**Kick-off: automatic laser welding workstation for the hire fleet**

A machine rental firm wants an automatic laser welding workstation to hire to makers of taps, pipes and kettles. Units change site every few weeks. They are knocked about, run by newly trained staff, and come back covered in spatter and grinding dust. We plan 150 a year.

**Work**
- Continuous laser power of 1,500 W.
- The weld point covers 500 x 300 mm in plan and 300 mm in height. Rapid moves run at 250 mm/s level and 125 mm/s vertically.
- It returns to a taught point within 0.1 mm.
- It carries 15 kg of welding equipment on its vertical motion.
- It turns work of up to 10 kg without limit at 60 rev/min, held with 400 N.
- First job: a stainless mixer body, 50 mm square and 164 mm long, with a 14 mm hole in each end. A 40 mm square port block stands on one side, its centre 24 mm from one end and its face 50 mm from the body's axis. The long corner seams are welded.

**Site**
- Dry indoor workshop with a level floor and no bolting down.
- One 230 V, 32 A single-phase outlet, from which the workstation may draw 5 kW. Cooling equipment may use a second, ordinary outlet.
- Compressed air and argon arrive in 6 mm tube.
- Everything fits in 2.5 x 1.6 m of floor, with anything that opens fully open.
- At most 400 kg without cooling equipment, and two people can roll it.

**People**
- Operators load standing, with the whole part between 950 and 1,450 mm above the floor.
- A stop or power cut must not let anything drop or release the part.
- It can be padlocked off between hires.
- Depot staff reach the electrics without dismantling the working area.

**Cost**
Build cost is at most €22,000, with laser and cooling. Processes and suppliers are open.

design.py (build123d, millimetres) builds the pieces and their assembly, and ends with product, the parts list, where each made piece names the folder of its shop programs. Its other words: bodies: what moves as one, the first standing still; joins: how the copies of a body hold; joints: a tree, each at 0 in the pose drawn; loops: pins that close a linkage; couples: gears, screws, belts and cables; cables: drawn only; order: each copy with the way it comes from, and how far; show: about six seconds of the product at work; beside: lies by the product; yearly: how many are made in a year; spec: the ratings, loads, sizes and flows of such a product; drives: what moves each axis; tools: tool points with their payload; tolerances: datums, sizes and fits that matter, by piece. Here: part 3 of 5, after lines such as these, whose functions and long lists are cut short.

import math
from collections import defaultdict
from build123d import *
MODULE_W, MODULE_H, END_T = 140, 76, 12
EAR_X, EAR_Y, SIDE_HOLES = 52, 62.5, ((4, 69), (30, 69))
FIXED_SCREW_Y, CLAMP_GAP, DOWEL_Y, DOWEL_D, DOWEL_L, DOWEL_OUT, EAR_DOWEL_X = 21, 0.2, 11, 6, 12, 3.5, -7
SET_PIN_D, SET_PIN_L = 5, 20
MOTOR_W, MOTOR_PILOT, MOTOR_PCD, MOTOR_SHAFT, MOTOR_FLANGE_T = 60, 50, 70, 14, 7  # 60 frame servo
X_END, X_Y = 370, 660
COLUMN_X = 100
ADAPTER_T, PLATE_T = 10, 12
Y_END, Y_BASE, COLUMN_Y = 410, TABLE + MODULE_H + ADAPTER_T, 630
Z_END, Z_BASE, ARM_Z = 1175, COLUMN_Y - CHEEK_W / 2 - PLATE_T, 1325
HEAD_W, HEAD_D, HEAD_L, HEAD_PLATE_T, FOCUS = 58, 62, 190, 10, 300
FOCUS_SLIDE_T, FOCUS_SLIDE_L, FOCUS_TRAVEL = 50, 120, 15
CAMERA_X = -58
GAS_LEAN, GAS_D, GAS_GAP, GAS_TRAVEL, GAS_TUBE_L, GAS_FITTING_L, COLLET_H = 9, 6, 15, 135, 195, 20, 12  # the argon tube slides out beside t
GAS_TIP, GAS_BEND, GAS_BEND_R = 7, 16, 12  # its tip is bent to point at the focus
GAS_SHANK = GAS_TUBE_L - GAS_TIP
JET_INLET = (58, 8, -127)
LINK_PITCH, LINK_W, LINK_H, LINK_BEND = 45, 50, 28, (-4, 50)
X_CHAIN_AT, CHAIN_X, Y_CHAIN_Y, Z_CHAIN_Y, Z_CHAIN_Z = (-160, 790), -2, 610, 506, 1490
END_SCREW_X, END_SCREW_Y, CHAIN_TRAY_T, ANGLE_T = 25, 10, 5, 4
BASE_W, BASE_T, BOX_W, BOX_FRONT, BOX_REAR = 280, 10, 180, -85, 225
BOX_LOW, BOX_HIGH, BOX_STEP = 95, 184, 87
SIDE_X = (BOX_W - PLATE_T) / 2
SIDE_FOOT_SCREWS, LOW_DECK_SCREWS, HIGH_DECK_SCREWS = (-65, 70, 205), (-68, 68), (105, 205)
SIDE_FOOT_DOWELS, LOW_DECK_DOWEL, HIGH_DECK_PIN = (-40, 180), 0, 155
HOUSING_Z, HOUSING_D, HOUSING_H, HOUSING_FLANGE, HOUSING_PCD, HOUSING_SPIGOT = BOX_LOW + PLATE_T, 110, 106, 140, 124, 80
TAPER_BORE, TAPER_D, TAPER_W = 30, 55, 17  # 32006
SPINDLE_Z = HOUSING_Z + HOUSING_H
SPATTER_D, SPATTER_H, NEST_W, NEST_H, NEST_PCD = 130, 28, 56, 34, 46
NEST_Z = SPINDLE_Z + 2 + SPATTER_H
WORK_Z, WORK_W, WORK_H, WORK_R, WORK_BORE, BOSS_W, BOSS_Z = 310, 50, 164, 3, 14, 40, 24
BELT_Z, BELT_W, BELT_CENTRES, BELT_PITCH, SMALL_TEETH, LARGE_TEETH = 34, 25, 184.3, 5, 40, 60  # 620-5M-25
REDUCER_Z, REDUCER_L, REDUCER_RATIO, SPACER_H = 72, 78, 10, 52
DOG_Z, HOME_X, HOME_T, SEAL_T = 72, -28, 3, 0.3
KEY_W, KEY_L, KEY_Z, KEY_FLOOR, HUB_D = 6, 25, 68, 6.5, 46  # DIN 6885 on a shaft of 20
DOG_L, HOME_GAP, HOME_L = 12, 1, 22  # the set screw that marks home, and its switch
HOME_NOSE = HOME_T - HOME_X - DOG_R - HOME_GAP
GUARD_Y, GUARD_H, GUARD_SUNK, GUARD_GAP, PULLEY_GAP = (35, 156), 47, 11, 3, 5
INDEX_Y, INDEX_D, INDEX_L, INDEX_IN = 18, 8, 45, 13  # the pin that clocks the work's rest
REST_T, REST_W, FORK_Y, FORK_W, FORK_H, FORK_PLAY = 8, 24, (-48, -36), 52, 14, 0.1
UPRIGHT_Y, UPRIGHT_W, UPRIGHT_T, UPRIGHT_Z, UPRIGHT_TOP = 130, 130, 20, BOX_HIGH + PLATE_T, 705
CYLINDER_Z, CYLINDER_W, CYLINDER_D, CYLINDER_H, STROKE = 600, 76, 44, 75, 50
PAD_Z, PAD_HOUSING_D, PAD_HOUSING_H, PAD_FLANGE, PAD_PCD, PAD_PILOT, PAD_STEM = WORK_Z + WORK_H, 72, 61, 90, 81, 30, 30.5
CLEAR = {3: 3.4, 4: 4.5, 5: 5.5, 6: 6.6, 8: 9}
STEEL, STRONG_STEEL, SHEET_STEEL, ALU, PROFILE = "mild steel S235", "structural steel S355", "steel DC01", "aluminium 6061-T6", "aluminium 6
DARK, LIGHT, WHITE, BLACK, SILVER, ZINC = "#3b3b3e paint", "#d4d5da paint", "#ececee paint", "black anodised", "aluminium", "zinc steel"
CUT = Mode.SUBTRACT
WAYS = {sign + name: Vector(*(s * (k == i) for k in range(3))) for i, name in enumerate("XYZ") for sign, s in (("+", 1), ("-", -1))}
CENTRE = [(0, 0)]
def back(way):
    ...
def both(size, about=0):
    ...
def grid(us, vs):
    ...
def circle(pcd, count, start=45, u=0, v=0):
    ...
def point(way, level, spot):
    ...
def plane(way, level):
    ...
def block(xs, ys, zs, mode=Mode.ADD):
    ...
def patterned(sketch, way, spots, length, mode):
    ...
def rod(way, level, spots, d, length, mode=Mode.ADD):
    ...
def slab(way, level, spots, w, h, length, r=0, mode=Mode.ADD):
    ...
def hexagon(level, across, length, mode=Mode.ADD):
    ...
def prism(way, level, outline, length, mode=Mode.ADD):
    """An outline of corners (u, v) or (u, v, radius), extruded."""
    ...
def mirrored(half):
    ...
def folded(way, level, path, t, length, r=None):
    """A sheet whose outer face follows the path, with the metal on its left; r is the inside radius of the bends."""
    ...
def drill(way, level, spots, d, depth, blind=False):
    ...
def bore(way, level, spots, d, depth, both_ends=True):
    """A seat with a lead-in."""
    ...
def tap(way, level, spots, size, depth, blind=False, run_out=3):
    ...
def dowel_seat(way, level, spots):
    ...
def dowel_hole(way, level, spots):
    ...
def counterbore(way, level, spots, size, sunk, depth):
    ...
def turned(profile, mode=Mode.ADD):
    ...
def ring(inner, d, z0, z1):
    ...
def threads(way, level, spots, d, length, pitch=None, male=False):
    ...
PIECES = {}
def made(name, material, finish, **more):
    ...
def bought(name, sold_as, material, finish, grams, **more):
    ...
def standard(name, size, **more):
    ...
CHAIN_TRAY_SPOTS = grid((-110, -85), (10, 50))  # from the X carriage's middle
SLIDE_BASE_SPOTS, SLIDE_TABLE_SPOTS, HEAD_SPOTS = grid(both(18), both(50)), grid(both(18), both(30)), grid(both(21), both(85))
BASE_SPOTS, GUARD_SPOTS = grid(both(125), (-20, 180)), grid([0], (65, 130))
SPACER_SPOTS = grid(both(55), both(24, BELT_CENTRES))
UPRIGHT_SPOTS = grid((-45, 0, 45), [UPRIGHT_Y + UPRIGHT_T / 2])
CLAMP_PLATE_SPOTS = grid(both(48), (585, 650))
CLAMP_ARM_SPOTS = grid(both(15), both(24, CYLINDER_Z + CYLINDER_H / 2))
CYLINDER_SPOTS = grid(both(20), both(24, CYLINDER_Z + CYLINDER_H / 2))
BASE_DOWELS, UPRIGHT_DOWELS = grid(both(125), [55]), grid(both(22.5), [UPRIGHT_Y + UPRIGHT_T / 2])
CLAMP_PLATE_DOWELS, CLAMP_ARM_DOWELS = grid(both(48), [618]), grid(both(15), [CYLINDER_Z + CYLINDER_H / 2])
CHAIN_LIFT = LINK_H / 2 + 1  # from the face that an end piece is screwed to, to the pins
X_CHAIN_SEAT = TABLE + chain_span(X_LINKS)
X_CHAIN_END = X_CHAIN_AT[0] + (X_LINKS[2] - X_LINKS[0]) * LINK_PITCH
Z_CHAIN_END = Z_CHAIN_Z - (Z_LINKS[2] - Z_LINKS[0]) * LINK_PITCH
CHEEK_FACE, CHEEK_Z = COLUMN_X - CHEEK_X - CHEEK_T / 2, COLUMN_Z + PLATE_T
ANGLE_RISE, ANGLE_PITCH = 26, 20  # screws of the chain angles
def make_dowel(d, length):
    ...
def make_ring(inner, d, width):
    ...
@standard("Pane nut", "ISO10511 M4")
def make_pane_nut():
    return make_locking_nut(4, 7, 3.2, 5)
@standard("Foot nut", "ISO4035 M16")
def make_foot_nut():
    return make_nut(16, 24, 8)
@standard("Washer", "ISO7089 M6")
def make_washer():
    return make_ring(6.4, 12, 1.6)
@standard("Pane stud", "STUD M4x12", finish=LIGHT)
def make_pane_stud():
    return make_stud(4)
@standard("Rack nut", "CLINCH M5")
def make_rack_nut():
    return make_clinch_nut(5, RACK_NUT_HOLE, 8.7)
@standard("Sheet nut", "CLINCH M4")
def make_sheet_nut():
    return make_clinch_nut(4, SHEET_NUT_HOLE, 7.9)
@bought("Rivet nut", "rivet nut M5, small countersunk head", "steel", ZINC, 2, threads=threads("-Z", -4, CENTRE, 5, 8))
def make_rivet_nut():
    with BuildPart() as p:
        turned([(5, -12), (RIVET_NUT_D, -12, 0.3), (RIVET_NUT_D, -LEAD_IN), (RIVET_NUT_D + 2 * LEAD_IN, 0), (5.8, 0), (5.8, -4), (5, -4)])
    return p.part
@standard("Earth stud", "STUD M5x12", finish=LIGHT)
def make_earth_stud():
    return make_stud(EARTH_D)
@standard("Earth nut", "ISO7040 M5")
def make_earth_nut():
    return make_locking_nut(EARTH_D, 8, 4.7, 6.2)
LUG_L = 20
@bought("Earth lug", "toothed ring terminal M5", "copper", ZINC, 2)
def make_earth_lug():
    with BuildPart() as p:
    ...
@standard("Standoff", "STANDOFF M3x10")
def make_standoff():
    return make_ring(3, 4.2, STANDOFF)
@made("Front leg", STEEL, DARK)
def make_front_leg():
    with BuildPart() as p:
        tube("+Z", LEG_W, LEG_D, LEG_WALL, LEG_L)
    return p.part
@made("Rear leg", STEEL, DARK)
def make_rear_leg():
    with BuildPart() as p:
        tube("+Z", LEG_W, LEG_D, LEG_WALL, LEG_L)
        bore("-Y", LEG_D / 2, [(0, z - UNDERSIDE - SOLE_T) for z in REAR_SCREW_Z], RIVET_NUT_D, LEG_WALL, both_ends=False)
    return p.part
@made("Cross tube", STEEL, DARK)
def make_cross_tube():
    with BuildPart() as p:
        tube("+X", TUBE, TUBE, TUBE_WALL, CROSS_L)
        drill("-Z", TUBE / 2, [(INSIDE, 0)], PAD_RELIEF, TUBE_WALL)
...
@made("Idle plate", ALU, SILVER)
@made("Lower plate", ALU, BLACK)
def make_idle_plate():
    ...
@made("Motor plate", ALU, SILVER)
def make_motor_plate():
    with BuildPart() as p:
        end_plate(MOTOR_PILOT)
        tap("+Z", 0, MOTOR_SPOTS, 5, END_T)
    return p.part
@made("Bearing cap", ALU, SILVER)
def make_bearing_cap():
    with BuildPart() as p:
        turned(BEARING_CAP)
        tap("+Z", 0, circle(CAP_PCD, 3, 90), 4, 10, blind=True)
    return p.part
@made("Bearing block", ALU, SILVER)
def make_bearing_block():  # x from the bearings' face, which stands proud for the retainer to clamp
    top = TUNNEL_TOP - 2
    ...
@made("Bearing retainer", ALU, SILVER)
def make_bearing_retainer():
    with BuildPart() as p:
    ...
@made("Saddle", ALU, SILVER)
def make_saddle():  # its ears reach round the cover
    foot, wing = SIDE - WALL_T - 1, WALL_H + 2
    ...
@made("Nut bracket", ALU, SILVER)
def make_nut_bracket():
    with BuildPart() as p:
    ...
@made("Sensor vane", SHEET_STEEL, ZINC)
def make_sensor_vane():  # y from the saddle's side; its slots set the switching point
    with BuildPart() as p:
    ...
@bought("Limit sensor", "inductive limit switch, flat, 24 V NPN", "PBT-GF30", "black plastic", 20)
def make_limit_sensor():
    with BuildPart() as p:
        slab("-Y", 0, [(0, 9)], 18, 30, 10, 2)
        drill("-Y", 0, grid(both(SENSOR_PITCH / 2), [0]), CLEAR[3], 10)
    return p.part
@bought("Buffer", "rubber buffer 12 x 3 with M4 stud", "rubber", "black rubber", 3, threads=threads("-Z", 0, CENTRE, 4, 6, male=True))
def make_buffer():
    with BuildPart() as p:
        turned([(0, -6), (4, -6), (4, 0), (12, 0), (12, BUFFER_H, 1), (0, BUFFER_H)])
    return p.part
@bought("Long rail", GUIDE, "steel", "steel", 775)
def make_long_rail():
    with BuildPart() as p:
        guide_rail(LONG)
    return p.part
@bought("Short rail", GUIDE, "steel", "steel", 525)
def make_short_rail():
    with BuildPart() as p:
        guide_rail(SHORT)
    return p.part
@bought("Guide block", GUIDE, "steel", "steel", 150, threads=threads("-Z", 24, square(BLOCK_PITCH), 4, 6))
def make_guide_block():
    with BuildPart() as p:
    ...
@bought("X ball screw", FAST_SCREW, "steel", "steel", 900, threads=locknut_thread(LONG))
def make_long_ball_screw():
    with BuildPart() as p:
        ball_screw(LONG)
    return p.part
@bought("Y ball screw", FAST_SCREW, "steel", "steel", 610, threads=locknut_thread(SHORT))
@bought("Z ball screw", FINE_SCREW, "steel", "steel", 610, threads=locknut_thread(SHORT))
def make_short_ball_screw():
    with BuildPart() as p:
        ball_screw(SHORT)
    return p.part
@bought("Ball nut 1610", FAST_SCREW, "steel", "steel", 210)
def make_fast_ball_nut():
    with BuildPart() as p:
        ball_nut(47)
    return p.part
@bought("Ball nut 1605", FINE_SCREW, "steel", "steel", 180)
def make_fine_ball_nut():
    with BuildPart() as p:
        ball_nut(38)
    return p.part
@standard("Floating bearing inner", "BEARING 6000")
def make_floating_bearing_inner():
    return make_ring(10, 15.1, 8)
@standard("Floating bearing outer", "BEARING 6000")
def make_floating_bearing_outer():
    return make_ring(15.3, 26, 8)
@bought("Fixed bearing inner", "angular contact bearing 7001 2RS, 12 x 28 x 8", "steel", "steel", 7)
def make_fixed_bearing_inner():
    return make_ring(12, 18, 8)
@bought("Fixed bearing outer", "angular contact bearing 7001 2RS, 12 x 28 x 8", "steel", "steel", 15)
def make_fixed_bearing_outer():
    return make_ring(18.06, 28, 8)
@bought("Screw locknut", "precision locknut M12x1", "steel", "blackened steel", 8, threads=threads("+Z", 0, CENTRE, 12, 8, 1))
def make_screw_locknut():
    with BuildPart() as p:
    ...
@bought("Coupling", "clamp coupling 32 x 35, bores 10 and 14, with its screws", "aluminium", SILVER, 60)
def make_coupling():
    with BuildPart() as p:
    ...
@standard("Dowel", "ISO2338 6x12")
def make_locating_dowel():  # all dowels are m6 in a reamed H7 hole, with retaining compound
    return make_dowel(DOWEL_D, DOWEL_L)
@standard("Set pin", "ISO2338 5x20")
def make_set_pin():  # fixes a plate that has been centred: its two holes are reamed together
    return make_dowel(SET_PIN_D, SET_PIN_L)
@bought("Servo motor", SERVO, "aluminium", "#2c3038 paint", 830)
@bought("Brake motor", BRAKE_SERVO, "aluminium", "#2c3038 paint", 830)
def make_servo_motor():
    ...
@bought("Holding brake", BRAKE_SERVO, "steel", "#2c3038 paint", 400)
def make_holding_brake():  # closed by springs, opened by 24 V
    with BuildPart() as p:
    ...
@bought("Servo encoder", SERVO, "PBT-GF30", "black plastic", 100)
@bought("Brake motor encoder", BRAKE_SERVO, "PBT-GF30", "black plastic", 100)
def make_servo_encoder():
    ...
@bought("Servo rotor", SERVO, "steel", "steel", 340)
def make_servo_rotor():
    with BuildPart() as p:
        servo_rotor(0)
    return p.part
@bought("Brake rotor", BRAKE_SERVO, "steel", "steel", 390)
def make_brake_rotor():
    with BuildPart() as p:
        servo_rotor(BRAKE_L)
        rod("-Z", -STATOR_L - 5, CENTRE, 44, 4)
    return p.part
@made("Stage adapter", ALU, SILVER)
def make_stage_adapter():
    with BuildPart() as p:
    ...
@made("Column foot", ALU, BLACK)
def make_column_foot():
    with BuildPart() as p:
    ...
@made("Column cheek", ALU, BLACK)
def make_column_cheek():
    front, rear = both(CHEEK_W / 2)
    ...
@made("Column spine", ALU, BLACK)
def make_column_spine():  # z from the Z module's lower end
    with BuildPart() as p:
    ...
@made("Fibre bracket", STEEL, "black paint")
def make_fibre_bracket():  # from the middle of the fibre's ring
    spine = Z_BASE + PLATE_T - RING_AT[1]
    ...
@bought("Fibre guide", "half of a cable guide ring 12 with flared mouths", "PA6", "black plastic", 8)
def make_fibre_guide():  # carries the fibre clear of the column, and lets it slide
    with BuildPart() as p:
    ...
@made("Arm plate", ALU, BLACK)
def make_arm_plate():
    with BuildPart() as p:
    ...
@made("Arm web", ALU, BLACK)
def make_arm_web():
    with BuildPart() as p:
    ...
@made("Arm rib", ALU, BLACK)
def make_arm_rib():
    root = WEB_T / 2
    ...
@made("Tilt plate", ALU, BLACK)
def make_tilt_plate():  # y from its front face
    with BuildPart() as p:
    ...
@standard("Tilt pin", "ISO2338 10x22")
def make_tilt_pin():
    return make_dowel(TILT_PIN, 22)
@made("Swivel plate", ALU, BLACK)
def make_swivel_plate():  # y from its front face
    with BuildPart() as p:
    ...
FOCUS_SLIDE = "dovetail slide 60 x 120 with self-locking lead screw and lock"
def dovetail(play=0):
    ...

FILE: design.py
@bought("Focus slide base", FOCUS_SLIDE, "aluminium", BLACK, 450, threads=threads("-Y", FOCUS_SLIDE_T, SLIDE_BASE_SPOTS, 5, 12))
def make_focus_slide_base():  # y from the table's face
    with BuildPart() as p:
        block(both(30), (25, FOCUS_SLIDE_T), both(FOCUS_SLIDE_L / 2))
        prism("+Z", -FOCUS_SLIDE_L / 2, dovetail(), FOCUS_SLIDE_L)
        rod("+Z", FOCUS_SLIDE_L / 2, [(0, 36)], 8, 20)
        rod("+Z", FOCUS_SLIDE_L / 2 + 20, [(0, 36)], 24, 22)
        tap("-Y", FOCUS_SLIDE_T, SLIDE_BASE_SPOTS, 5, 12)
    return p.part


@bought("Focus slide table", FOCUS_SLIDE, "aluminium", BLACK, 300, threads=threads("+Y", 0, SLIDE_TABLE_SPOTS, 5, 12))
def make_focus_slide_table():
    with BuildPart() as p:
        block(both(30), (0, 25), both(45))
        prism("+Z", -45, dovetail(0.03), 90, CUT)
        rod("+X", 30, [(13, -25)], 6, 6)
        rod("+X", 36, [(13, -25)], 16, 8)
        tap("+Y", 0, SLIDE_TABLE_SPOTS, 5, 12)
    return p.part


@made("Head plate", ALU, BLACK)
def make_head_plate():  # y from its front face
    with BuildPart() as p:
        slab("+Y", 0, CENTRE, HEAD_W + 4, HEAD_L + 6, HEAD_PLATE_T, 4)
        counterbore("+Y", 0, SLIDE_TABLE_SPOTS, 5, 5.2, HEAD_PLATE_T)
        drill("+Y", 0, HEAD_SPOTS, CLEAR[5], HEAD_PLATE_T)
    return p.part


# Welding head, bought complete: the beam runs down z, and the origin lies on the tilt axis

HEAD = "laser welding head 2 kW, QBH, F100 collimator, F200 focus, camera port, cross jet"
HEAD_END, OPTIC_D, PORT_Z, FIBRE_END, WATER_SPOTS = HEAD_L / 2, 30, 5, 290, grid(both(22), [23])
PLUG_INLET, PLUG_OUTLET, PLUG_PORT_Y = 260, 235, 24  # the fibre plug's water fittings face the rear


@bought("Head body", HEAD, "aluminium", BLACK, 1100, threads=threads("-Y", HEAD_D / 2, HEAD_SPOTS, 5, 12))
def make_head_body():
    with BuildPart() as p:
        block(both(HEAD_W / 2), (3 - HEAD_D / 2, HEAD_D / 2), both(HEAD_END))
        drill("+Z", -HEAD_END, CENTRE, OPTIC_D, HEAD_L)
        block(both(18), (-HEAD_D / 2, 16), both(18, PORT_Z), CUT)  # mirror chamber
        drill("-X", 0, [(0, PORT_Z)], 20, HEAD_W / 2)
        rod("+Z", HEAD_END, WATER_SPOTS, 11, 12)  # water fittings
        tap("-Y", HEAD_D / 2, HEAD_SPOTS, 5, 12)
    return p.part


@bought("Head cover", HEAD, "aluminium", SILVER, 100)
def make_head_cover():
    with BuildPart() as p:
        slab("+Y", -HEAD_D / 2, CENTRE, HEAD_W, HEAD_L, 3)
        slab("-Y", -HEAD_D / 2, [(0, -62)], 46, 30, 2, 3)  # front of the window drawer
        rod("-Y", -HEAD_D / 2, [(0, -62)], 20, 10)
        drill("+Y", -HEAD_D / 2, grid(both(23), (-88, 0, 88)), 5, 1)
    return p.part


@bought("Head knob", HEAD, "steel", "blackened steel", 8)
def make_head_knob():
    with BuildPart() as p:
        rod("-Y", -HEAD_D / 2 - 10, [(0, -62)], 15, 6)
    return p.part


@bought("Collimator", HEAD, "aluminium", SILVER, 260)
def make_collimator():
    with BuildPart() as p:
        turned([(OPTIC_D, HEAD_END), (42, HEAD_END), (42, 138, 2), (35, 138), (35, 205, 2), (30, 205), (30, 222, 1), (16, 222), (16, 195), (OPTIC_D, 195)])
    return p.part


@bought("Fibre plug", HEAD, "stainless steel", "stainless steel", 180)
def make_fibre_plug():  # QBH
    with BuildPart() as p:
        turned([(0, 200), (16, 200), (16, 222), (26, 222), (26, 245), (22, 247), (22, 270), (14, 276), (12, FIBRE_END), (0, FIBRE_END)])
        rod("+Y", 0, grid([0], (PLUG_INLET, PLUG_OUTLET)), 11, PLUG_PORT_Y)  # water fittings for 6 x 4 hose
    return p.part


@bought("Lens", HEAD, "glass", "clear", 8)
def make_lens():
    with BuildPart() as p:
        with BuildSketch(Plane.XZ):
            with BuildLine():
                Polyline((0, 5), (0, 0), (OPTIC_D / 2, 0), (OPTIC_D / 2, 3))
                TangentArc((0, 5), (OPTIC_D / 2, 3), tangent=(1, 0))
            make_face()
        revolve(axis=Axis.Z)
    return p.part


@bought("Protective window", HEAD, "glass", "clear", 3)
def make_protective_window():
    with BuildPart() as p:
        rod("+Z", 0, CENTRE, OPTIC_D, 2)
    return p.part


@bought("Mirror", HEAD, "glass", "clear", 6)
def make_mirror():
    with BuildPart() as p:
        Box(40, 32, 2, rotation=(0, 45, 0))
    return p.part


GAS_AIM = Pos(0, 0, -FOCUS) * Rot(0, GAS_LEAN + GAS_BEND, 0)  # z runs from the focus into the argon tube's mouth
GAS_KNEE = GAS_AIM * Pos(0, 0, GAS_GAP + GAS_TIP) * Rot(0, -GAS_BEND, 0)  # z runs from the bend up the tube, slid out
GAS_MOUTH = (Rot(0, GAS_BEND, 0) * Pos(0, 0, -GAS_TIP)).position
COLLET_SEAT = GAS_KNEE * Pos(0, 0, GAS_SHANK - COLLET_H)
COLLET_THREAD = {"male": False, "d": 10, "pitch": 1, "from": list(COLLET_SEAT.position), "to": list((COLLET_SEAT * Pos(0, 0, -10)).position)}


@bought("Head nozzle", HEAD, "aluminium", SILVER, 160, threads=[COLLET_THREAD])
def make_head_nozzle():  # focus barrel; the block on its side takes the air of the cross jet, and carries the argon tube
    x, y, z = JET_INLET
    with BuildPart() as p:
        turned([(OPTIC_D, -HEAD_END), (42, -HEAD_END), (42, -132), (52, -132), (52, -144, 2), (OPTIC_D, -144)])
        block((16, 46), both(14), (-142, -108))
        rod("-X", x, [(y, z)], 10, 14)
        rod("-Y", -14, [(25, z)], 12, 8)  # the jet's throttle
        drill("-X", x, [(y, z)], 4, x - 20)
        block((0, 23), both(y), both(0.5, z), CUT)  # its slit under the window
        block((-26, 0), both(10), both(3, z), CUT)  # its outlet
        with Locations(COLLET_SEAT):
            for d, depth, mode in ((14, 6, Mode.ADD), (COLLET_THREAD["d"], 42, CUT)):  # tapped through, so that the tube's tip passes
                Cylinder(d / 2, depth, align=(Align.CENTER, Align.CENTER, Align.MAX), mode=mode)
    return p.part


SIDE_BLOW = "side-blow argon nozzle 6 x 195 with bent tip, sliding in a locking collet M10x1"


@bought("Gas collet", SIDE_BLOW, "brass", "chrome", 16, threads=threads("-Z", 0, CENTRE, 10, 8, 1, male=True))
def make_gas_collet():  # its knurled nut squeezes the jaws on the tube
    with BuildPart() as p:
        turned([(GAS_D + 0.06, -8), (10, -8, 0.6), (10, 0), (15, 0), (15, COLLET_H, 1), (GAS_D + 0.06, COLLET_H)])
    return p.part


@bought("Gas pipe", SIDE_BLOW, "copper", "chrome", 40)
def make_gas_pipe():  # z from its bend; it stands drawn back, and is slid out to weld
    tail = GAS_SHANK + GAS_FITTING_L
    with BuildPart() as p:
        with BuildLine() as path:
            FilletPolyline((0, 0, GAS_SHANK), (0, 0, 0), GAS_MOUTH, radius=GAS_BEND_R)
        with BuildSketch(Plane.XY.offset(GAS_SHANK)):
            Circle(GAS_D / 2)
            Circle(GAS_D / 2 - 1, mode=CUT)
        sweep(path=path.line)
        turned([(GAS_D - 2, GAS_SHANK), (11, GAS_SHANK), (11, tail, 1), (GAS_D - 2, tail)])
    return p.part


C_MOUNT = (25.4, 4, 0.794)  # 1"-32 UN: diameter, length, pitch


@bought("Camera port", HEAD, "aluminium", SILVER, 200, threads=threads("-Z", 42, [(CAMERA_X, 0)], C_MOUNT[0], 6, C_MOUNT[2]))
def make_camera_port():
    with BuildPart() as p:
        prism("+Y", -25, [(-HEAD_W / 2, -22), (-HEAD_W / 2, 42), (CAMERA_X - 26, 42), (CAMERA_X - 26, -22, 10)], 50)
        block((CAMERA_X - 18, -HEAD_W / 2), both(16), both(18, PORT_Z), CUT)
        drill("-Z", 42, [(CAMERA_X, 0)], C_MOUNT[0], 20)
    return p.part


@bought("Camera lens", "C-mount video lens 75 mm", "aluminium", BLACK, 110, threads=threads("-Z", 0, CENTRE, *C_MOUNT, male=True) + threads("+Z", 64, CENTRE, *C_MOUNT, male=True))
def make_camera_lens():
    d = C_MOUNT[0]
    with BuildPart() as p:
        turned([(18, -4), (d, -4), (d, 0), (36, 0), (36, 46, 1), (31, 46), (31, 64), (d, 64), (d, 68), (18, 68)])
    return p.part


@bought("Camera", "CCD camera 12 V 2 W, C mount", "aluminium", "#c81e2c paint", 110)
def make_camera():
    with BuildPart() as p:
        slab("+Z", 6, CENTRE, 46, 46, 42, 3)
    return p.part


@bought("Camera front", "CCD camera 12 V 2 W, C mount", "aluminium", BLACK, 25, threads=threads("+Z", 0, CENTRE, C_MOUNT[0], 6, C_MOUNT[2]))
def make_camera_front():
    with BuildPart() as p:
        slab("+Z", 0, CENTRE, 48, 48, 6, 4)
        drill("+Z", 0, CENTRE, C_MOUNT[0], 6)
    return p.part


@bought("Camera back", "CCD camera 12 V 2 W, C mount", "aluminium", BLACK, 35)
def make_camera_back():
    with BuildPart() as p:
        slab("+Z", 48, CENTRE, 48, 48, 5, 4)
        turned([(0, 53), (14, 53), (14, 74), (10, 76), (8, 100), (0, 100)])  # BNC plug
    return p.part


GOOSENECK = [(0, 0, 14), (8, 0, 56), (42, 0, 82), (95, 0, 84), (166, 0, 59), (209, -5, 7), (216, -10, -56), (188, -20, -126), (132, -35, -177), (83, -50, -215)]
LAMP_AIM = Vector(-50, -15, -30).normalized()
LAMP = "gooseneck LED spot lamp 12 V 3 W"


@bought("Lamp foot", LAMP, "steel", "chrome", 20, threads=threads("-Z", 0, CENTRE, 6, 10, male=True))
def make_lamp_foot():
    with BuildPart() as p:
        turned([(0, -10), (6, -10), (6, 0), (15, 0), (15, GOOSENECK[0][2], 1), (0, GOOSENECK[0][2])])
    return p.part


@bought("Gooseneck", LAMP, "steel", "#b9babe paint", 150)
def make_gooseneck():
    with BuildPart() as p:
        with BuildLine() as path:
            Spline(*GOOSENECK, tangents=[(0, 0, 1), LAMP_AIM])
        for k in range(25):
            heading = path.line % (k / 24)
            with BuildSketch(Plane(path.line @ (k / 24), heading.cross(WAYS["+Y"]), heading)):
                Circle(4.5)
        loft()
    return p.part


@bought("Lamp", LAMP, "aluminium", SILVER, 45)
def make_lamp():
    with BuildPart() as p:
        turned([(0, 0), (26, 0, 4), (26, 38), (19, 50), (0, 50)])
    return p.part


@bought("Lamp bezel", LAMP, "brass", "brass", 8)
def make_lamp_bezel():
    with BuildPart() as p:
        ring(13, 18, 50, 60)
    return p.part


# Cable chains: a link's holes are at x = 0, its pins one pitch on, and it bends toward +z

CHAIN = "cable chain 22 x 38 inside, pitch 45, links snap open"
LINK_WALL, LINK_PIN = 3, 10
LINK_NECK = LINK_W - 2 * LINK_WALL


def link_fork(reach):
    """The outer cheeks of a link, round its holes."""
    block((0, reach), both(LINK_W / 2), both(LINK_H / 2))
    rod("+Y", -LINK_W / 2, CENTRE, LINK_H, LINK_W)
    block((-LINK_H, 19), both(LINK_NECK / 2), both(LINK_H), CUT)
    drill("+Y", -LINK_W / 2, CENTRE, LINK_PIN + 0.2, LINK_W)


def link_tongue(start, pin):
    """The inner cheeks of a link, which carry its pins."""
    block((start, pin), both(LINK_NECK / 2 - 0.2), both(LINK_H / 2))
    rod("+Y", 0.2 - LINK_NECK / 2, [(pin, 0)], LINK_H, LINK_NECK - 0.4)
    rod("+Y", -LINK_W / 2 - 0.5, [(pin, 0)], LINK_PIN, LINK_W + 1)
    block((pin - 9, pin + LINK_H), both(19), both(LINK_H), CUT)


@bought("Chain link", CHAIN, "PA6", "black plastic", 28)
def make_chain_link():
    with BuildPart() as p:
        link_fork(29)
        block((7, 19), both(18.5), both(LINK_H / 2))
        link_tongue(19, LINK_PITCH)
        block((-LINK_H, 2 * LINK_PITCH), both(19), both(11), CUT)
    return p.part


def chain_foot(x):
    """The floor of an end piece, with two screw holes, and the two bars that grip the cables at its mouth."""
    block(both(LINK_PITCH), both(19), (-11, LINK_H), CUT)
    block(both(7, x), both(19), (-CHAIN_LIFT, -11))
    for z in both(9.35):
        block(both(1.25, x + math.copysign(5.75, x)), both(19), both(2.65, z))  # comb and cable ties
    drill("-Z", 0, grid([x], both(END_SCREW_Y)), CLEAR[4], CHAIN_LIFT)


@bought("Chain start", CHAIN, "PA6", "black plastic", 20)
def make_chain_start():
    with BuildPart() as p:
        link_tongue(-END_SCREW_X - 7, 0)
        chain_foot(-END_SCREW_X)
    return p.part


@bought("Chain end", CHAIN, "PA6", "black plastic", 20)
def make_chain_end():
    with BuildPart() as p:
        link_fork(END_SCREW_X + 7)
        chain_foot(END_SCREW_X)
    return p.part


@made("Chain tray", STRONG_STEEL, "black paint")
def make_chain_tray():  # carries the Y chain, and the X chain's end on its step; from the X carriage's middle
    t, lane, step, rise = CHAIN_TRAY_T, CHAIN_X - COLUMN_X, 85, X_CHAIN_SEAT - Y_BASE
    end = (X_CHAIN_END + END_SCREW_X - COLUMN_X, X_CHAIN_AT[1] - X_Y)
    with BuildPart() as p:
        prism("+Z", 0, [(lane + 28, -215, 5), (lane + 28, 70, 5), (end[0] - 10, 70), (end[0] - 10, 25, 5), (lane - 28, 25, 10), (lane - 28, -215, 5)], t)
        folded("+X", end[0] - 10, [(60, 0), (step, 0), (step, rise - t), (end[1] + 25, rise - t)], t, 30, 8)
        drill("+Z", 0, CHAIN_TRAY_SPOTS, CLEAR[4], t)
        tap("+Z", 0, grid(both(END_SCREW_Y, lane), [Y_CHAIN_Y + END_SCREW_X - X_Y]), 4, t)
        tap("-Z", rise, grid([end[0]], both(END_SCREW_Y, end[1])), 4, t)
    return p.part


@made("Chain angle", STEEL, "black paint")
def make_chain_angle():  # x from the cheek's face, z from the chain's seat
    t = ANGLE_T
    with BuildPart() as p:
        folded("+Y", -17, [(-60, -t), (0, -t), (0, ANGLE_RISE + 9)], t, 34)
        drill("-X", 0, grid(both(ANGLE_PITCH / 2), [ANGLE_RISE]), CLEAR[4], t)
        tap("-Z", 0, grid(both(END_SCREW_Y, CHAIN_X - CHEEK_FACE), [0]), 4, t)
    return p.part


@made("Chain driver", STEEL, "black paint")
def make_chain_driver():  # on the Z saddle, y from its side
    t, seat, end = ANGLE_T, Z_BASE - Z_CHAIN_Y - CHAIN_LIFT, Z_CHAIN_END - END_SCREW_X - ARM_Z
    with BuildPart() as p:
        folded("+X", -4, [(0, MODULE_H - 0.5), (0, seat - t), (56, seat - t)], t, end + 12)
        drill("+Y", 0, SIDE_HOLES, CLEAR[4], t)
        tap("-Z", seat, grid([end], both(END_SCREW_Y, COLUMN_X - SIDE - CHAIN_X)), 4, t)
    return p.part


# Rotary fixture: plates are drawn about the spindle's axis

@made("Fixture base", ALU, SILVER)
def make_fixture_base():
    with BuildPart() as p:
        slab("+Z", 0, [(0, (BOX_FRONT + BOX_REAR) / 2)], BASE_W, BOX_REAR - BOX_FRONT, BASE_T, 4)
        drill("+Z", 0, BASE_SPOTS, CLEAR[6], BASE_T)
        counterbore("+Z", 0, grid(both(SIDE_X), SIDE_FOOT_SCREWS), 5, 5.2, BASE_T)
        drill("+Z", 0, grid(both(SIDE_X), SIDE_FOOT_DOWELS) + BASE_DOWELS, DOWEL_D, BASE_T)
        tap("+Z", 0, GUARD_SPOTS, 5, BASE_T)
        tap("+Z", 0, SPACER_SPOTS, 6, BASE_T)
    return p.part


@made("Fixture side", ALU, SILVER)
def make_fixture_side():
    with BuildPart() as p:
        prism("+X", -PLATE_T / 2, [(BOX_FRONT, BASE_T), (BOX_REAR, BASE_T), (BOX_REAR, BOX_HIGH), (BOX_STEP, BOX_HIGH), (BOX_STEP, BOX_LOW, 7), (BOX_FRONT, BOX_LOW)], PLATE_T)
        tap("+Z", BASE_T, grid([0], SIDE_FOOT_SCREWS), 5, 13, blind=True)
        tap("-Z", BOX_LOW, grid([0], LOW_DECK_SCREWS), 5, 12, blind=True)
        tap("-Z", BOX_HIGH, grid([0], HIGH_DECK_SCREWS), 5, 12, blind=True)
        dowel_seat("+Z", BASE_T, grid([0], SIDE_FOOT_DOWELS))
        dowel_hole("-Z", BOX_LOW, [(0, LOW_DECK_DOWEL)])
        drill("-Z", BOX_HIGH, [(0, HIGH_DECK_PIN)], SET_PIN_D, SET_PIN_L - PLATE_T + 2, blind=True)
    return p.part


HOME_SPOTS = grid([-52], both(10))

@made("Spindle deck", ALU, SILVER)
def make_spindle_deck():
    with BuildPart() as p:
        block(both(BOX_W / 2), (BOX_FRONT, BOX_STEP - 7), (0, PLATE_T))
        bore("-Z", PLATE_T, CENTRE, HOUSING_SPIGOT, PLATE_T, both_ends=False)
        tap("+Z", 0, circle(HOUSING_PCD, 4), 6, PLATE_T)
        tap("+Z", 0, HOME_SPOTS, 4, PLATE_T)
        counterbore("-Z", PLATE_T, grid(both(SIDE_X), LOW_DECK_SCREWS), 5, 6, PLATE_T)
        drill("+Z", 0, grid(both(SIDE_X), [LOW_DECK_DOWEL]), DOWEL_D + 0.05, PLATE_T)
    return p.part


@made("Upright deck", ALU, SILVER)
def make_upright_deck():  # the motor stands in its notch
    with BuildPart() as p:
        prism("+Z", 0, mirrored([(BOX_W / 2, BOX_STEP - 17), (BOX_W / 2, BOX_REAR), (38, BOX_REAR), (38, UPRIGHT_Y + UPRIGHT_T, 7)]), PLATE_T)
        counterbore("-Z", PLATE_T, grid(both(SIDE_X), HIGH_DECK_SCREWS), 5, 6, PLATE_T)
        drill("+Z", 0, grid(both(SIDE_X), [HIGH_DECK_PIN]), SET_PIN_D, PLATE_T)
        drill("+Z", 0, UPRIGHT_SPOTS, CLEAR[8], PLATE_T)
        drill("+Z", 0, UPRIGHT_DOWELS, DOWEL_D, PLATE_T)
    return p.part


@made("Upright", STEEL, ZINC)
def make_upright():  # the clamp's 400 N bend it by 0.1 at the live centre
    with BuildPart() as p:
        block(both(UPRIGHT_W / 2), (UPRIGHT_Y, UPRIGHT_Y + UPRIGHT_T), (UPRIGHT_Z, UPRIGHT_TOP))
        tap("+Z", UPRIGHT_Z, UPRIGHT_SPOTS, 8, 16, blind=True)
        dowel_seat("+Z", UPRIGHT_Z, UPRIGHT_DOWELS)
        tap("+Y", UPRIGHT_Y, CLAMP_PLATE_SPOTS, 6, UPRIGHT_T)
        dowel_hole("+Y", UPRIGHT_Y, CLAMP_PLATE_DOWELS)
        drill("+Y", UPRIGHT_Y, [(0, 260), (0, 425), *grid(both(48), [690])], 10, UPRIGHT_T)
    return p.part


@made("Clamp plate", ALU, SILVER)
def make_clamp_plate():
    with BuildPart() as p:
        block(both(UPRIGHT_W / 2), (UPRIGHT_Y - PLATE_T, UPRIGHT_Y), (CYLINDER_Z - 32, CYLINDER_Z + CYLINDER_H))
        drill("-Y", UPRIGHT_Y, CLAMP_PLATE_SPOTS, CLEAR[6], PLATE_T)
        counterbore("-Y", UPRIGHT_Y, CLAMP_ARM_SPOTS, 6, 7, PLATE_T)
        dowel_seat("-Y", UPRIGHT_Y, CLAMP_PLATE_DOWELS)
        dowel_seat("+Y", UPRIGHT_Y - PLATE_T, CLAMP_ARM_DOWELS)
    return p.part


@made("Clamp arm", ALU, SILVER)
def make_clamp_arm():
    with BuildPart() as p:
        block(both(25), (CYLINDER_D / 2, UPRIGHT_Y - PLATE_T), (CYLINDER_Z, CYLINDER_Z + CYLINDER_H))
        tap("-Y", UPRIGHT_Y - PLATE_T, CLAMP_ARM_SPOTS, 6, 13, blind=True)
        tap("+Y", CYLINDER_D / 2, CYLINDER_SPOTS, 4, 12, blind=True)
        dowel_hole("-Y", UPRIGHT_Y - PLATE_T, CLAMP_ARM_DOWELS)
        dowel_hole("+Y", CYLINDER_D / 2, CLAMP_ARM_DOWELS)
    return p.part


CUP_SEAT = TAPER_D - 0.05
SPINDLE_HOUSING = [(CUP_SEAT, -5, 0.5), (HOUSING_SPIGOT - 0.04, -5, 0.5), (HOUSING_SPIGOT - 0.04, 0), (HOUSING_FLANGE, 0), (HOUSING_FLANGE, 10, 1), (HOUSING_D, 10), (HOUSING_D, HOUSING_H, 1),
                   (CUP_SEAT, HOUSING_H, 0.5), (CUP_SEAT, HOUSING_H - TAPER_W), (48, HOUSING_H - TAPER_W), (48, TAPER_W - 5), (CUP_SEAT, TAPER_W - 5)]


@made("Spindle housing", ALU, SILVER)
def make_spindle_housing():
    with BuildPart() as p:
        turned(SPINDLE_HOUSING)
        drill("+Z", 0, circle(HOUSING_PCD, 4), CLEAR[6], 10)
    return p.part


SPINDLE_END, PULLEY_SEAT, SPINDLE_THREAD = BELT_Z - 2 - SPINDLE_Z, 20, (-125, -109)  # M30x1.5
SPINDLE = [(0, SPINDLE_END), (PULLEY_SEAT - 0.03, SPINDLE_END, 1), (PULLEY_SEAT - 0.03, SPINDLE_THREAD[0]), (TAPER_BORE, SPINDLE_THREAD[0], 1.2), (TAPER_BORE, SEAL_T),
           (38, SEAL_T), (38, 2), (59.96, 2), (59.96, 14, 0.5), (0, 14)]


def key(z, mode=Mode.ADD):
    with BuildSketch(plane("-Y", -KEY_FLOOR)) as sketch:
        SlotOverall(KEY_L, KEY_W, rotation=90)
    patterned(sketch.sketch, "-Y", [(0, z)], KEY_W, mode)


@made("Spindle", "steel C45", "blackened steel", threads=threads("+Z", SPINDLE_THREAD[0], CENTRE, TAPER_BORE, SPINDLE_THREAD[1] - SPINDLE_THREAD[0], 1.5, male=True))
def make_spindle():  # z from the upper bearing's face
    with BuildPart() as p:
        turned(SPINDLE)
        tap("-Z", 14, circle(NEST_PCD, 4), 6, 12)
        key(KEY_Z - SPINDLE_Z, CUT)
    return p.part


@bought("Spindle key", "parallel key DIN 6885 A 6 x 6 x 25", "steel", "steel", 7)
def make_spindle_key():
    with BuildPart() as p:
        key(0)
    return p.part


SPATTER_CAP = [(60, 0, 0.5), (SPATTER_D, 0, 1), (SPATTER_D, SPATTER_H, 2), (12, SPATTER_H), (12, 12), (60, 12)]


@made("Spatter cap", ALU, SILVER)
def make_spatter_cap():
    with BuildPart() as p:
        turned(SPATTER_CAP)
        drill("-Z", SPATTER_H, circle(NEST_PCD, 4), CLEAR[6], SPATTER_H)
    return p.part


@made("Nest", ALU, SILVER)
def make_nest():
    with BuildPart() as p:
        slab("+Z", 0, CENTRE, NEST_W, NEST_W, NEST_H, 5)
        drill("+Z", 0, CENTRE, 12, NEST_H)
        drill("+Z", 0, circle(NEST_PCD, 4), CLEAR[6], NEST_H)
        drill("-Z", NEST_H, [(0, INDEX_Y)], INDEX_D, INDEX_IN + 1, blind=True)
    return p.part


@standard("Index pin", "ISO2338 8x45")
def make_index_pin():
    return make_dowel(INDEX_D, INDEX_L)


PIN_RISE = WORK_Z - NEST_Z - NEST_H
NEST_PIN = [(0, -NEST_H - 10), (11.95, -NEST_H - 10, 0.8), (11.95, -24), (12.04, -23), (12.04, 0), (REST_W, 0), (REST_W, PIN_RISE - REST_T, 0.5),
            (WORK_BORE + 0.04, PIN_RISE - REST_T), (WORK_BORE + 0.04, PIN_RISE - 1), (WORK_BORE - 0.1, PIN_RISE), (WORK_BORE - 0.1, PIN_RISE + 8, 1.5), (0, PIN_RISE + 8)]


@made("Nest pin", "stainless steel 303", "stainless steel")
def make_nest_pin():
    with BuildPart() as p:
        turned(NEST_PIN)
    return p.part


@made("Work rest", ALU, SILVER)
def make_work_rest():  # z from the work's foot; its fork props the square boss and turns the work by it
    front, rear = FORK_Y
    with BuildPart() as p:
        prism("+Z", -REST_T, mirrored([(FORK_W / 2, front), (FORK_W / 2, rear), (REST_W / 2, rear, 7), (REST_W / 2, INDEX_Y + 9, 5)]), REST_T)
        block(both(FORK_W / 2), FORK_Y, (0, FORK_H))
        block(both((BOSS_W + FORK_PLAY) / 2), FORK_Y, (BOSS_Z - BOSS_W / 2 - FORK_PLAY, FORK_H), CUT)
        drill("-Z", 0, CENTRE, WORK_BORE, REST_T)
        drill("-Z", 0, [(0, INDEX_Y)], INDEX_D, REST_T)
    return p.part


@bought("Workpiece", "shower mixer body to be welded", "stainless steel", "stainless steel", 620, prop=True)
def make_workpiece():
    with BuildPart() as p:
        slab("+Z", 0, CENTRE, WORK_W, WORK_W, WORK_H, WORK_R)
        slab("-Y", 0, [(0, BOSS_Z)], BOSS_W, BOSS_W, 50, 4)
        rod("-Y", 0, [(0, BOSS_Z), (0, WORK_H - 16)], 22, 72)
        rod("-Y", 0, [(0, 88)], 36, 58)
        slab("+Z", 2, CENTRE, WORK_W - 3, WORK_W - 3, WORK_H - 4, 1.5, CUT)
        drill("-Y", 0, [(0, BOSS_Z), (0, 88), (0, WORK_H - 16)], 15, 72)
        drill("+Z", 0, CENTRE, WORK_BORE, WORK_H)
    return p.part


TAPER = "taper roller bearing 32006, 30 x 55 x 17"


@bought("Spindle bearing cone", TAPER, "steel", "steel", 110)
def make_spindle_bearing_cone():  # its back face is on z = 0
    with BuildPart() as p:
        turned([(TAPER_BORE, 0), (49, 0), (42, TAPER_W), (TAPER_BORE, TAPER_W)])
    return p.part


@bought("Spindle bearing cup", TAPER, "steel", "steel", 60)
def make_spindle_bearing_cup():
    with BuildPart() as p:
        turned([(47.42, 4), (TAPER_D, 4), (TAPER_D, TAPER_W, 0.8), (42.06, TAPER_W)])
    return p.part


@bought("Grease ring", "Nilos ring 32006 XAV", "steel", ZINC, 5)
def make_grease_ring():
    with BuildPart() as p:
        turned([(TAPER_BORE + 0.1, -SEAL_T), (51, -SEAL_T), (53, 3.6), (52.3, 3.6), (50.5, 0), (TAPER_BORE + 0.1, 0)])
    return p.part


@bought("Spindle locknut", "locknut KMK6 M30x1.5 with locking insert", "steel", "blackened steel", 50, threads=threads("+Z", 0, CENTRE, TAPER_BORE, 9, 1.5))
def make_spindle_locknut():
    with BuildPart() as p:
        turned([(TAPER_BORE, 0), (45, 0, 2), (45, 9), (TAPER_BORE, 9)])
        slab("+Z", 0, circle(45, 4, 0), 5, 5, 9, mode=CUT)
    return p.part


def pulley_d(teeth):
    return teeth * BELT_PITCH / math.pi - 1.14


KEYWAY_TOP = KEY_FLOOR + KEY_W + 0.3


@bought("Spindle pulley", "timing pulley 60-5M-25, bore 20 with keyway", "aluminium", SILVER, 600, threads=threads("+Y", -HUB_D / 2, [(0, DOG_Z - BELT_Z)], 8, HUB_D / 2 - KEY_FLOOR - KEY_W))
def make_spindle_pulley():
    d, shoulder = pulley_d(LARGE_TEETH), SPINDLE_Z + SPINDLE_THREAD[0] - BELT_Z
    with BuildPart() as p:
        turned([(PULLEY_SEAT, -2), (d, -2, 0.5), (d, BELT_W + 2, 0.5), (HUB_D, BELT_W + 2), (HUB_D, shoulder, 1), (PULLEY_SEAT, shoulder, 0.5)])
        block(both(KEY_W / 2), (-KEYWAY_TOP, 0), (-2, shoulder), CUT)
        tap("-Y", 0, [(0, DOG_Z - BELT_Z)], 8, HUB_D / 2)
    return p.part


@bought("Motor pulley", "timing pulley 40-5M-25, flanged, bore 14 with keyway", "aluminium", SILVER, 220, threads=threads("-X", -7, [(0, 14)], 5, 20))
def make_motor_pulley():
    d = pulley_d(SMALL_TEETH)
    with BuildPart() as p:
        turned([(MOTOR_SHAFT, -2), (d + 7, -2), (d + 7, -0.5), (d, -0.5), (d, BELT_W + 0.5), (d + 7, BELT_W + 0.5), (d + 7, BELT_W + 2), (MOTOR_SHAFT, BELT_W + 2)])
        block((0, 9.3), both(2.52), (-2, BELT_W + 2), CUT)
        tap("-X", 0, [(0, 14)], 5, d / 2)
    return p.part


def make_set_screw(size, length):
    with BuildPart() as p:
        turned([(0, -length), (size, -length, 0.12 * size), (size, 0), (0, 0)])
        hexagon(0, size / 2, -3, CUT)
    return p.part


@standard("Pulley set screw", "ISO4026 M5x12")
def make_pulley_set_screw():
    return make_set_screw(5, 12)


@standard("Hub set screw", f"ISO4026 M8x{DOG_L}")
def make_hub_set_screw():  # bears on the key; just proud of the aluminium hub, it is also the home mark
    return make_set_screw(8, DOG_L)


@bought("Belt", "toothed belt HTD 620-5M-25", "rubber", "black rubber", 60)
def make_belt():
    large, small = pulley_d(LARGE_TEETH) / 2, pulley_d(SMALL_TEETH) / 2
    lean = math.asin((large - small) / BELT_CENTRES)
    with BuildPart() as p:
        with BuildSketch():
            for more, mode in ((2, Mode.ADD), (0, CUT)):
                a, b = [((r + more) * math.cos(lean), y + (r + more) * math.sin(lean)) for r, y in ((large, 0), (small, BELT_CENTRES))]
                with BuildLine():
                    Line(a, b)
                    ThreePointArc(b, (0, BELT_CENTRES + small + more), (-b[0], b[1]))
                    Line((-b[0], b[1]), (-a[0], a[1]))
                    ThreePointArc((-a[0], a[1]), (0, -large - more), a)
                make_face(mode=mode)
        extrude(amount=BELT_W)
    return p.part


@made("Nip guard", ALU, SILVER)
def make_nip_guard():  # fills the belt's loop, so that no finger gets between belt and pulley
    large, small = pulley_d(LARGE_TEETH) / 2, pulley_d(SMALL_TEETH) / 2
    with BuildPart() as p:
        prism("+Z", BASE_T, mirrored([(round(large + (small - large) * y / BELT_CENTRES - GUARD_GAP), y) for y in GUARD_Y]), GUARD_H)
        drill("+Z", BASE_T, CENTRE, 2 * round(large + PULLEY_GAP), GUARD_H)
        drill("+Z", BASE_T, [(0, BELT_CENTRES)], 2 * round(small + 3.5 + PULLEY_GAP), GUARD_H)
        counterbore("-Z", BASE_T + GUARD_H, GUARD_SPOTS, 5, GUARD_SUNK, GUARD_H)
    return p.part


REDUCER = "planetary reducer 60 frame 10:1, 25 N m, with clamp hub"


@bought("Reducer", REDUCER, "steel", "blackened steel", 850, threads=threads("+Z", 0, circle(MOTOR_PCD, 4), 5, 12) + threads("-Z", REDUCER_L, circle(MOTOR_PCD, 4), 5, 12))
def make_reducer():
    with BuildPart() as p:
        rod("+Z", 0, CENTRE, MOTOR_W - 1, REDUCER_L)
        slab("+Z", 0, CENTRE, MOTOR_W, MOTOR_W, 16, 4)
        slab("-Z", REDUCER_L, CENTRE, MOTOR_W, MOTOR_W, 26, 4)
        rod("-Z", 0, CENTRE, MOTOR_PILOT - 0.04, 3)
        turned([(0, -3), (17.06, -3), (17.06, 19.9), (44, 19.9), (44, REDUCER_L - 4), (MOTOR_PILOT, REDUCER_L - 4), (MOTOR_PILOT, REDUCER_L), (0, REDUCER_L)], CUT)
        tap("+Z", 0, circle(MOTOR_PCD, 4), 5, 12)
        tap("-Z", REDUCER_L, circle(MOTOR_PCD, 4), 5, 12)
    return p.part


@bought("Reducer output", REDUCER, "steel", "steel", 220)
def make_reducer_output():  # planet carrier, shaft and key
    with BuildPart() as p:
        turned([(0, -35), (MOTOR_SHAFT, -35, 0.5), (MOTOR_SHAFT, -5), (17, -5), (17, 20), (42, 20), (42, 40), (0, 40)])
        block((0, 9), both(2.5), (-32, -12))
    return p.part


@bought("Reducer input", REDUCER, "steel", "steel", 80)
def make_reducer_input():  # the sun wheel's clamping hub
    with BuildPart() as p:
        turned([(0, 40.5), (28, 40.5), (28, 70), (MOTOR_SHAFT, 70, 0.5), (MOTOR_SHAFT, 46), (0, 46)])
        block(both(14), both(0.5), (52, 70), CUT)
    return p.part


@made("Reducer plate", ALU, SILVER)
def make_reducer_plate():  # its slots tension the belt
    t = REDUCER_Z - BASE_T - SPACER_H
    with BuildPart() as p:
        slab("+Z", 0, CENTRE, 132, 74, t, 5)
        bore("+Z", 0, CENTRE, MOTOR_PILOT, t)
        counterbore("+Z", 0, circle(MOTOR_PCD, 4), 5, 5.2, t)
        with BuildSketch():
            with Locations(*[(x, y - BELT_CENTRES) for x, y in SPACER_SPOTS]):
                SlotCenterToCenter(6, CLEAR[6], rotation=90)
        extrude(amount=t, mode=CUT)
    return p.part


SPACER = [(CLEAR[6], 0), (18, 0, 0.5), (18, SPACER_H, 0.5), (CLEAR[6], SPACER_H)]


@made("Reducer spacer", ALU, SILVER)
def make_reducer_spacer():
    with BuildPart() as p:
        turned(SPACER)
    return p.part


@made("Home bracket", STEEL, ZINC)
def make_home_bracket():  # z from the deck's underside
    with BuildPart() as p:
        folded("+Y", -17, [(HOME_X, DOG_Z - BOX_LOW - 9), (HOME_X, 0), (-61, 0)], HOME_T, 34)
        drill("-Z", 0, HOME_SPOTS, CLEAR[4], HOME_T)
        drill("-X", HOME_X, [(0, DOG_Z - BOX_LOW)], 8, HOME_T)  # M8x1
    return p.part


@bought("Home sensor", "inductive home switch M8x1, flush, range 2 mm, 24 V NPN", "stainless steel", "stainless steel", 15, threads=threads("-Z", 0, CENTRE, 8, HOME_NOSE, 1, male=True))
def make_home_sensor():  # with its locknut
    with BuildPart() as p:
        rod("+Z", -HOME_NOSE, CENTRE, 8, HOME_L)
        hexagon(0, 12, 3)
    return p.part


CYLINDER = "guided pneumatic cylinder, bore 32, stroke 50, 5.6 bar, with two reed switches"
GUIDE_RODS = grid(both(29), [0])
AIR_PORTS = grid([-10], (12, 62))


@bought("Clamp cylinder", CYLINDER, "aluminium", SILVER, 520)
def make_clamp_cylinder():
    with BuildPart() as p:
        slab("+Z", 0, CENTRE, CYLINDER_W, CYLINDER_D, CYLINDER_H, 4)
        turned([(0, 0), (12.06, 0), (12.06, 8), (32, 8), (32, 68.1), (0, 68.1)], CUT)
        drill("+Z", 0, GUIDE_RODS, 8.06, CYLINDER_H)
        drill("+Y", -CYLINDER_D / 2, [(x, z - CYLINDER_Z) for x, z in CYLINDER_SPOTS], CLEAR[4], CYLINDER_D)
        dowel_seat("-Y", CYLINDER_D / 2, [(x, z - CYLINDER_Z) for x, z in CLAMP_ARM_DOWELS])
        slab("-Y", -CYLINDER_D / 2, [(0, 16)], 7, 22, 5, 1)  # reed switches
        slab("-Y", -CYLINDER_D / 2, [(0, 58)], 18, 26, 26, 6)
    return p.part


@bought("Air fitting", CYLINDER, "PBT-GF30", "black plastic", 12)
def make_air_fitting():
    with BuildPart() as p:
        turned([(0, 0), (12, 0), (12, 18), (14, 18), (14, 22), (0, 22)])
    return p.part


ROD_OUT = CYLINDER_Z - PAD_Z - 8 - PAD_HOUSING_H  # from the cylinder down to the face of its plate


@bought("Clamp piston", CYLINDER, "steel", "chrome", 380, threads=threads("+Z", -ROD_OUT, circle(PAD_PCD, 4), 4, 6))
def make_clamp_piston():  # piston, rods and round tool plate in one
    with BuildPart() as p:
        turned([(0, -ROD_OUT), (PAD_FLANGE, -ROD_OUT), (PAD_FLANGE, 6 - ROD_OUT, 1), (12, 6 - ROD_OUT), (12, 10), (31.9, 10), (31.9, 18), (0, 18)])
        turned([(0, -ROD_OUT - 3), (PAD_PILOT - 0.04, -ROD_OUT - 3, 0.5), (PAD_PILOT - 0.04, -ROD_OUT), (0, -ROD_OUT)])
        rod("+Z", -ROD_OUT, GUIDE_RODS, 8, ROD_OUT + 25)
        tap("+Z", -ROD_OUT, circle(PAD_PCD, 4), 4, 6)
    return p.part


PAD_HOUSING = [(27.99, 0, 0.5), (PAD_HOUSING_D, 0, 1), (PAD_HOUSING_D, PAD_HOUSING_H - 10), (PAD_FLANGE, PAD_HOUSING_H - 10, 0.5), (PAD_FLANGE, PAD_HOUSING_H, 0.5),
               (PAD_PILOT, PAD_HOUSING_H, 0.5), (PAD_PILOT, 22), (14, 22), (14, 18), (23, 18), (23, 16), (27.99, 16)]


@made("Pad housing", ALU, SILVER)
def make_pad_housing():
    with BuildPart() as p:
        turned(PAD_HOUSING)
        drill("-Z", PAD_HOUSING_H, circle(PAD_PCD, 4), CLEAR[4], 10)
    return p.part


CLAMP_PAD = [(0, -6), (7, -6), (WORK_BORE - 0.1, 0), (44, 0, 0.5), (44, 6, 0.5), (16, 6), (16, 8), (12.01, 8), (12.01, 24), (11.5, 25), (11.5, PAD_STEM, 0.5), (0, PAD_STEM)]


@made("Clamp pad", "stainless steel 303", "stainless steel")
def make_clamp_pad():  # a live centre: it turns with the work on two ball bearings
    with BuildPart() as p:
        turned(CLAMP_PAD)
        tap("-Z", PAD_STEM, CENTRE, 6, 11, blind=True)
    return p.part


@bought("Keeper washer", "large washer ISO 7093 M6", "steel", ZINC, 3)
def make_keeper_washer():  # keeps the pad and its bearings in the housing
    return make_ring(6.4, 18, 1.6)


@standard("Pad bearing inner", "BEARING 6001")
def make_pad_bearing_inner():
    return make_ring(12, 17.1, 8)


@standard("Pad bearing outer", "BEARING 6001")
def make_pad_bearing_outer():
    return make_ring(17.3, 28, 8)


# Fitting: each copy gets its place, its body and its step in the order of assembly.

PLACES, BODIES, LUGS = defaultdict(list), defaultdict(list, frame=[]), defaultdict(list)
ORDER, JOINS, JOINTS, COUPLES, LOOPS, DRIVES = [], [], [], [], [], []
HERE, HANGING = Location(), Rot(0, 0, 180)


def stand(way, level, spots=CENTRE):
    """Places whose z points that way; their y is up where the way is level."""
    across = {"+X": "+Y", "-X": "-Y", "+Y": "-X"}.get(way, "+X")
    return [Location(Plane(point(way, level, spot), WAYS[across], WAYS[way])) for spot in spots]


def join(how, firsts, seconds):
    """Joins copies pair by pair, or each to a single one."""
    JOINS.extend([a, b, how] for a, b in zip(firsts, seconds * len(firsts)))

def screw_name(kind, size, length):
    piece = f"{kind} screw M{size}x{length}"
    PIECES[piece] = {"bought": f"{'ISO4762' if kind == 'Cap' else 'ISO7380'} M{size}x{length}", "finish": ZINC}
    return piece


class Bench:
    """A frame to measure from, a body, and the steps of the product or of a group that is built aside."""

    def __init__(self, place=HERE, body="frame", steps=ORDER):
        self.place, self.body, self.steps = place, body, steps

    def at(self, place=HERE, body=None):
        return Bench(self.place * place, body or self.body, self.steps)

    def point(self, *xyz):
        return (self.place * Pos(*xyz)).position

    def way(self, way):
        return [round(v, 6) for v in self.point(WAYS[way]) - self.place.position]

    def lay(self, piece, places=(HERE,)):
        first = len(PLACES[piece]) + 1
        PLACES[piece] += [self.place * place for place in places]
        names = [f"{piece}-{first + k}" for k in range(len(places))]
        BODIES[self.body] += names
        return names

    def step(self, names, way, travel=60):
        self.steps.append({"put": names, "from": self.way(way), "travel": travel})
        return names

    def lead_in(self, names, *moves):
        """A step with several straight moves, listed from the piece's place outward."""
        self.steps.append({"put": names, "path": [list(move) for move in moves]})

    def put(self, piece, way, places=(HERE,), travel=60):
        return self.step(self.lay(piece, places), way, travel)

    def on(self, piece, way, level, spots=CENTRE, travel=40):
        return self.put(piece, way, stand(way, level, spots), travel)

    def screws(self, kind, size, length, way, level, spots):
        """Screws driven that way, with medium thread lock and their heads bearing on the level."""
        return self.on(screw_name(kind, size, length), back(way), level, spots, length + 11)

    def dowels(self, piece, way, face, spots):
        """Dowels that are pressed into a face, and stand out of it that way."""
        join("press", self.put("Dowel", way, [place * Pos(0, 0, DOWEL_OUT - DOWEL_L) for place in stand(way, face, spots)], 40), piece)

    def set_pins(self, piece, way, face, spots):
        """Pins that are driven flush with a face which looks that way."""
        join("press", self.put("Set pin", way, [place * Pos(0, 0, -SET_PIN_L) for place in stand(way, face, spots)], 40), piece)

    def earth_stud(self, sheet):
        """A flush stud in a sheet whose far face is on z = 0; the coat is masked round it."""
        join("press", self.put("Earth stud", "-Z", travel=20), sheet)
        return self

    def earth_lug(self, name, level):
        self.on("Earth lug", "+Z", level, travel=20)
        self.on("Earth nut", "+Z", level + 1, travel=20)
        LUGS[name].append(self.at(Pos(0, LUG_L, level + 2.6)))

    def aside(self, name):
        self.steps.append({"group": name, "steps": []})
        return Bench(self.place, self.body, self.steps[-1]["steps"])

    def joint(self, name, kind, moves, at, way, **more):
        JOINTS.append({"name": name, "type": kind, "on": self.body, "moves": moves, "at": list(self.point(*at)), "axis": self.way(way), **more})
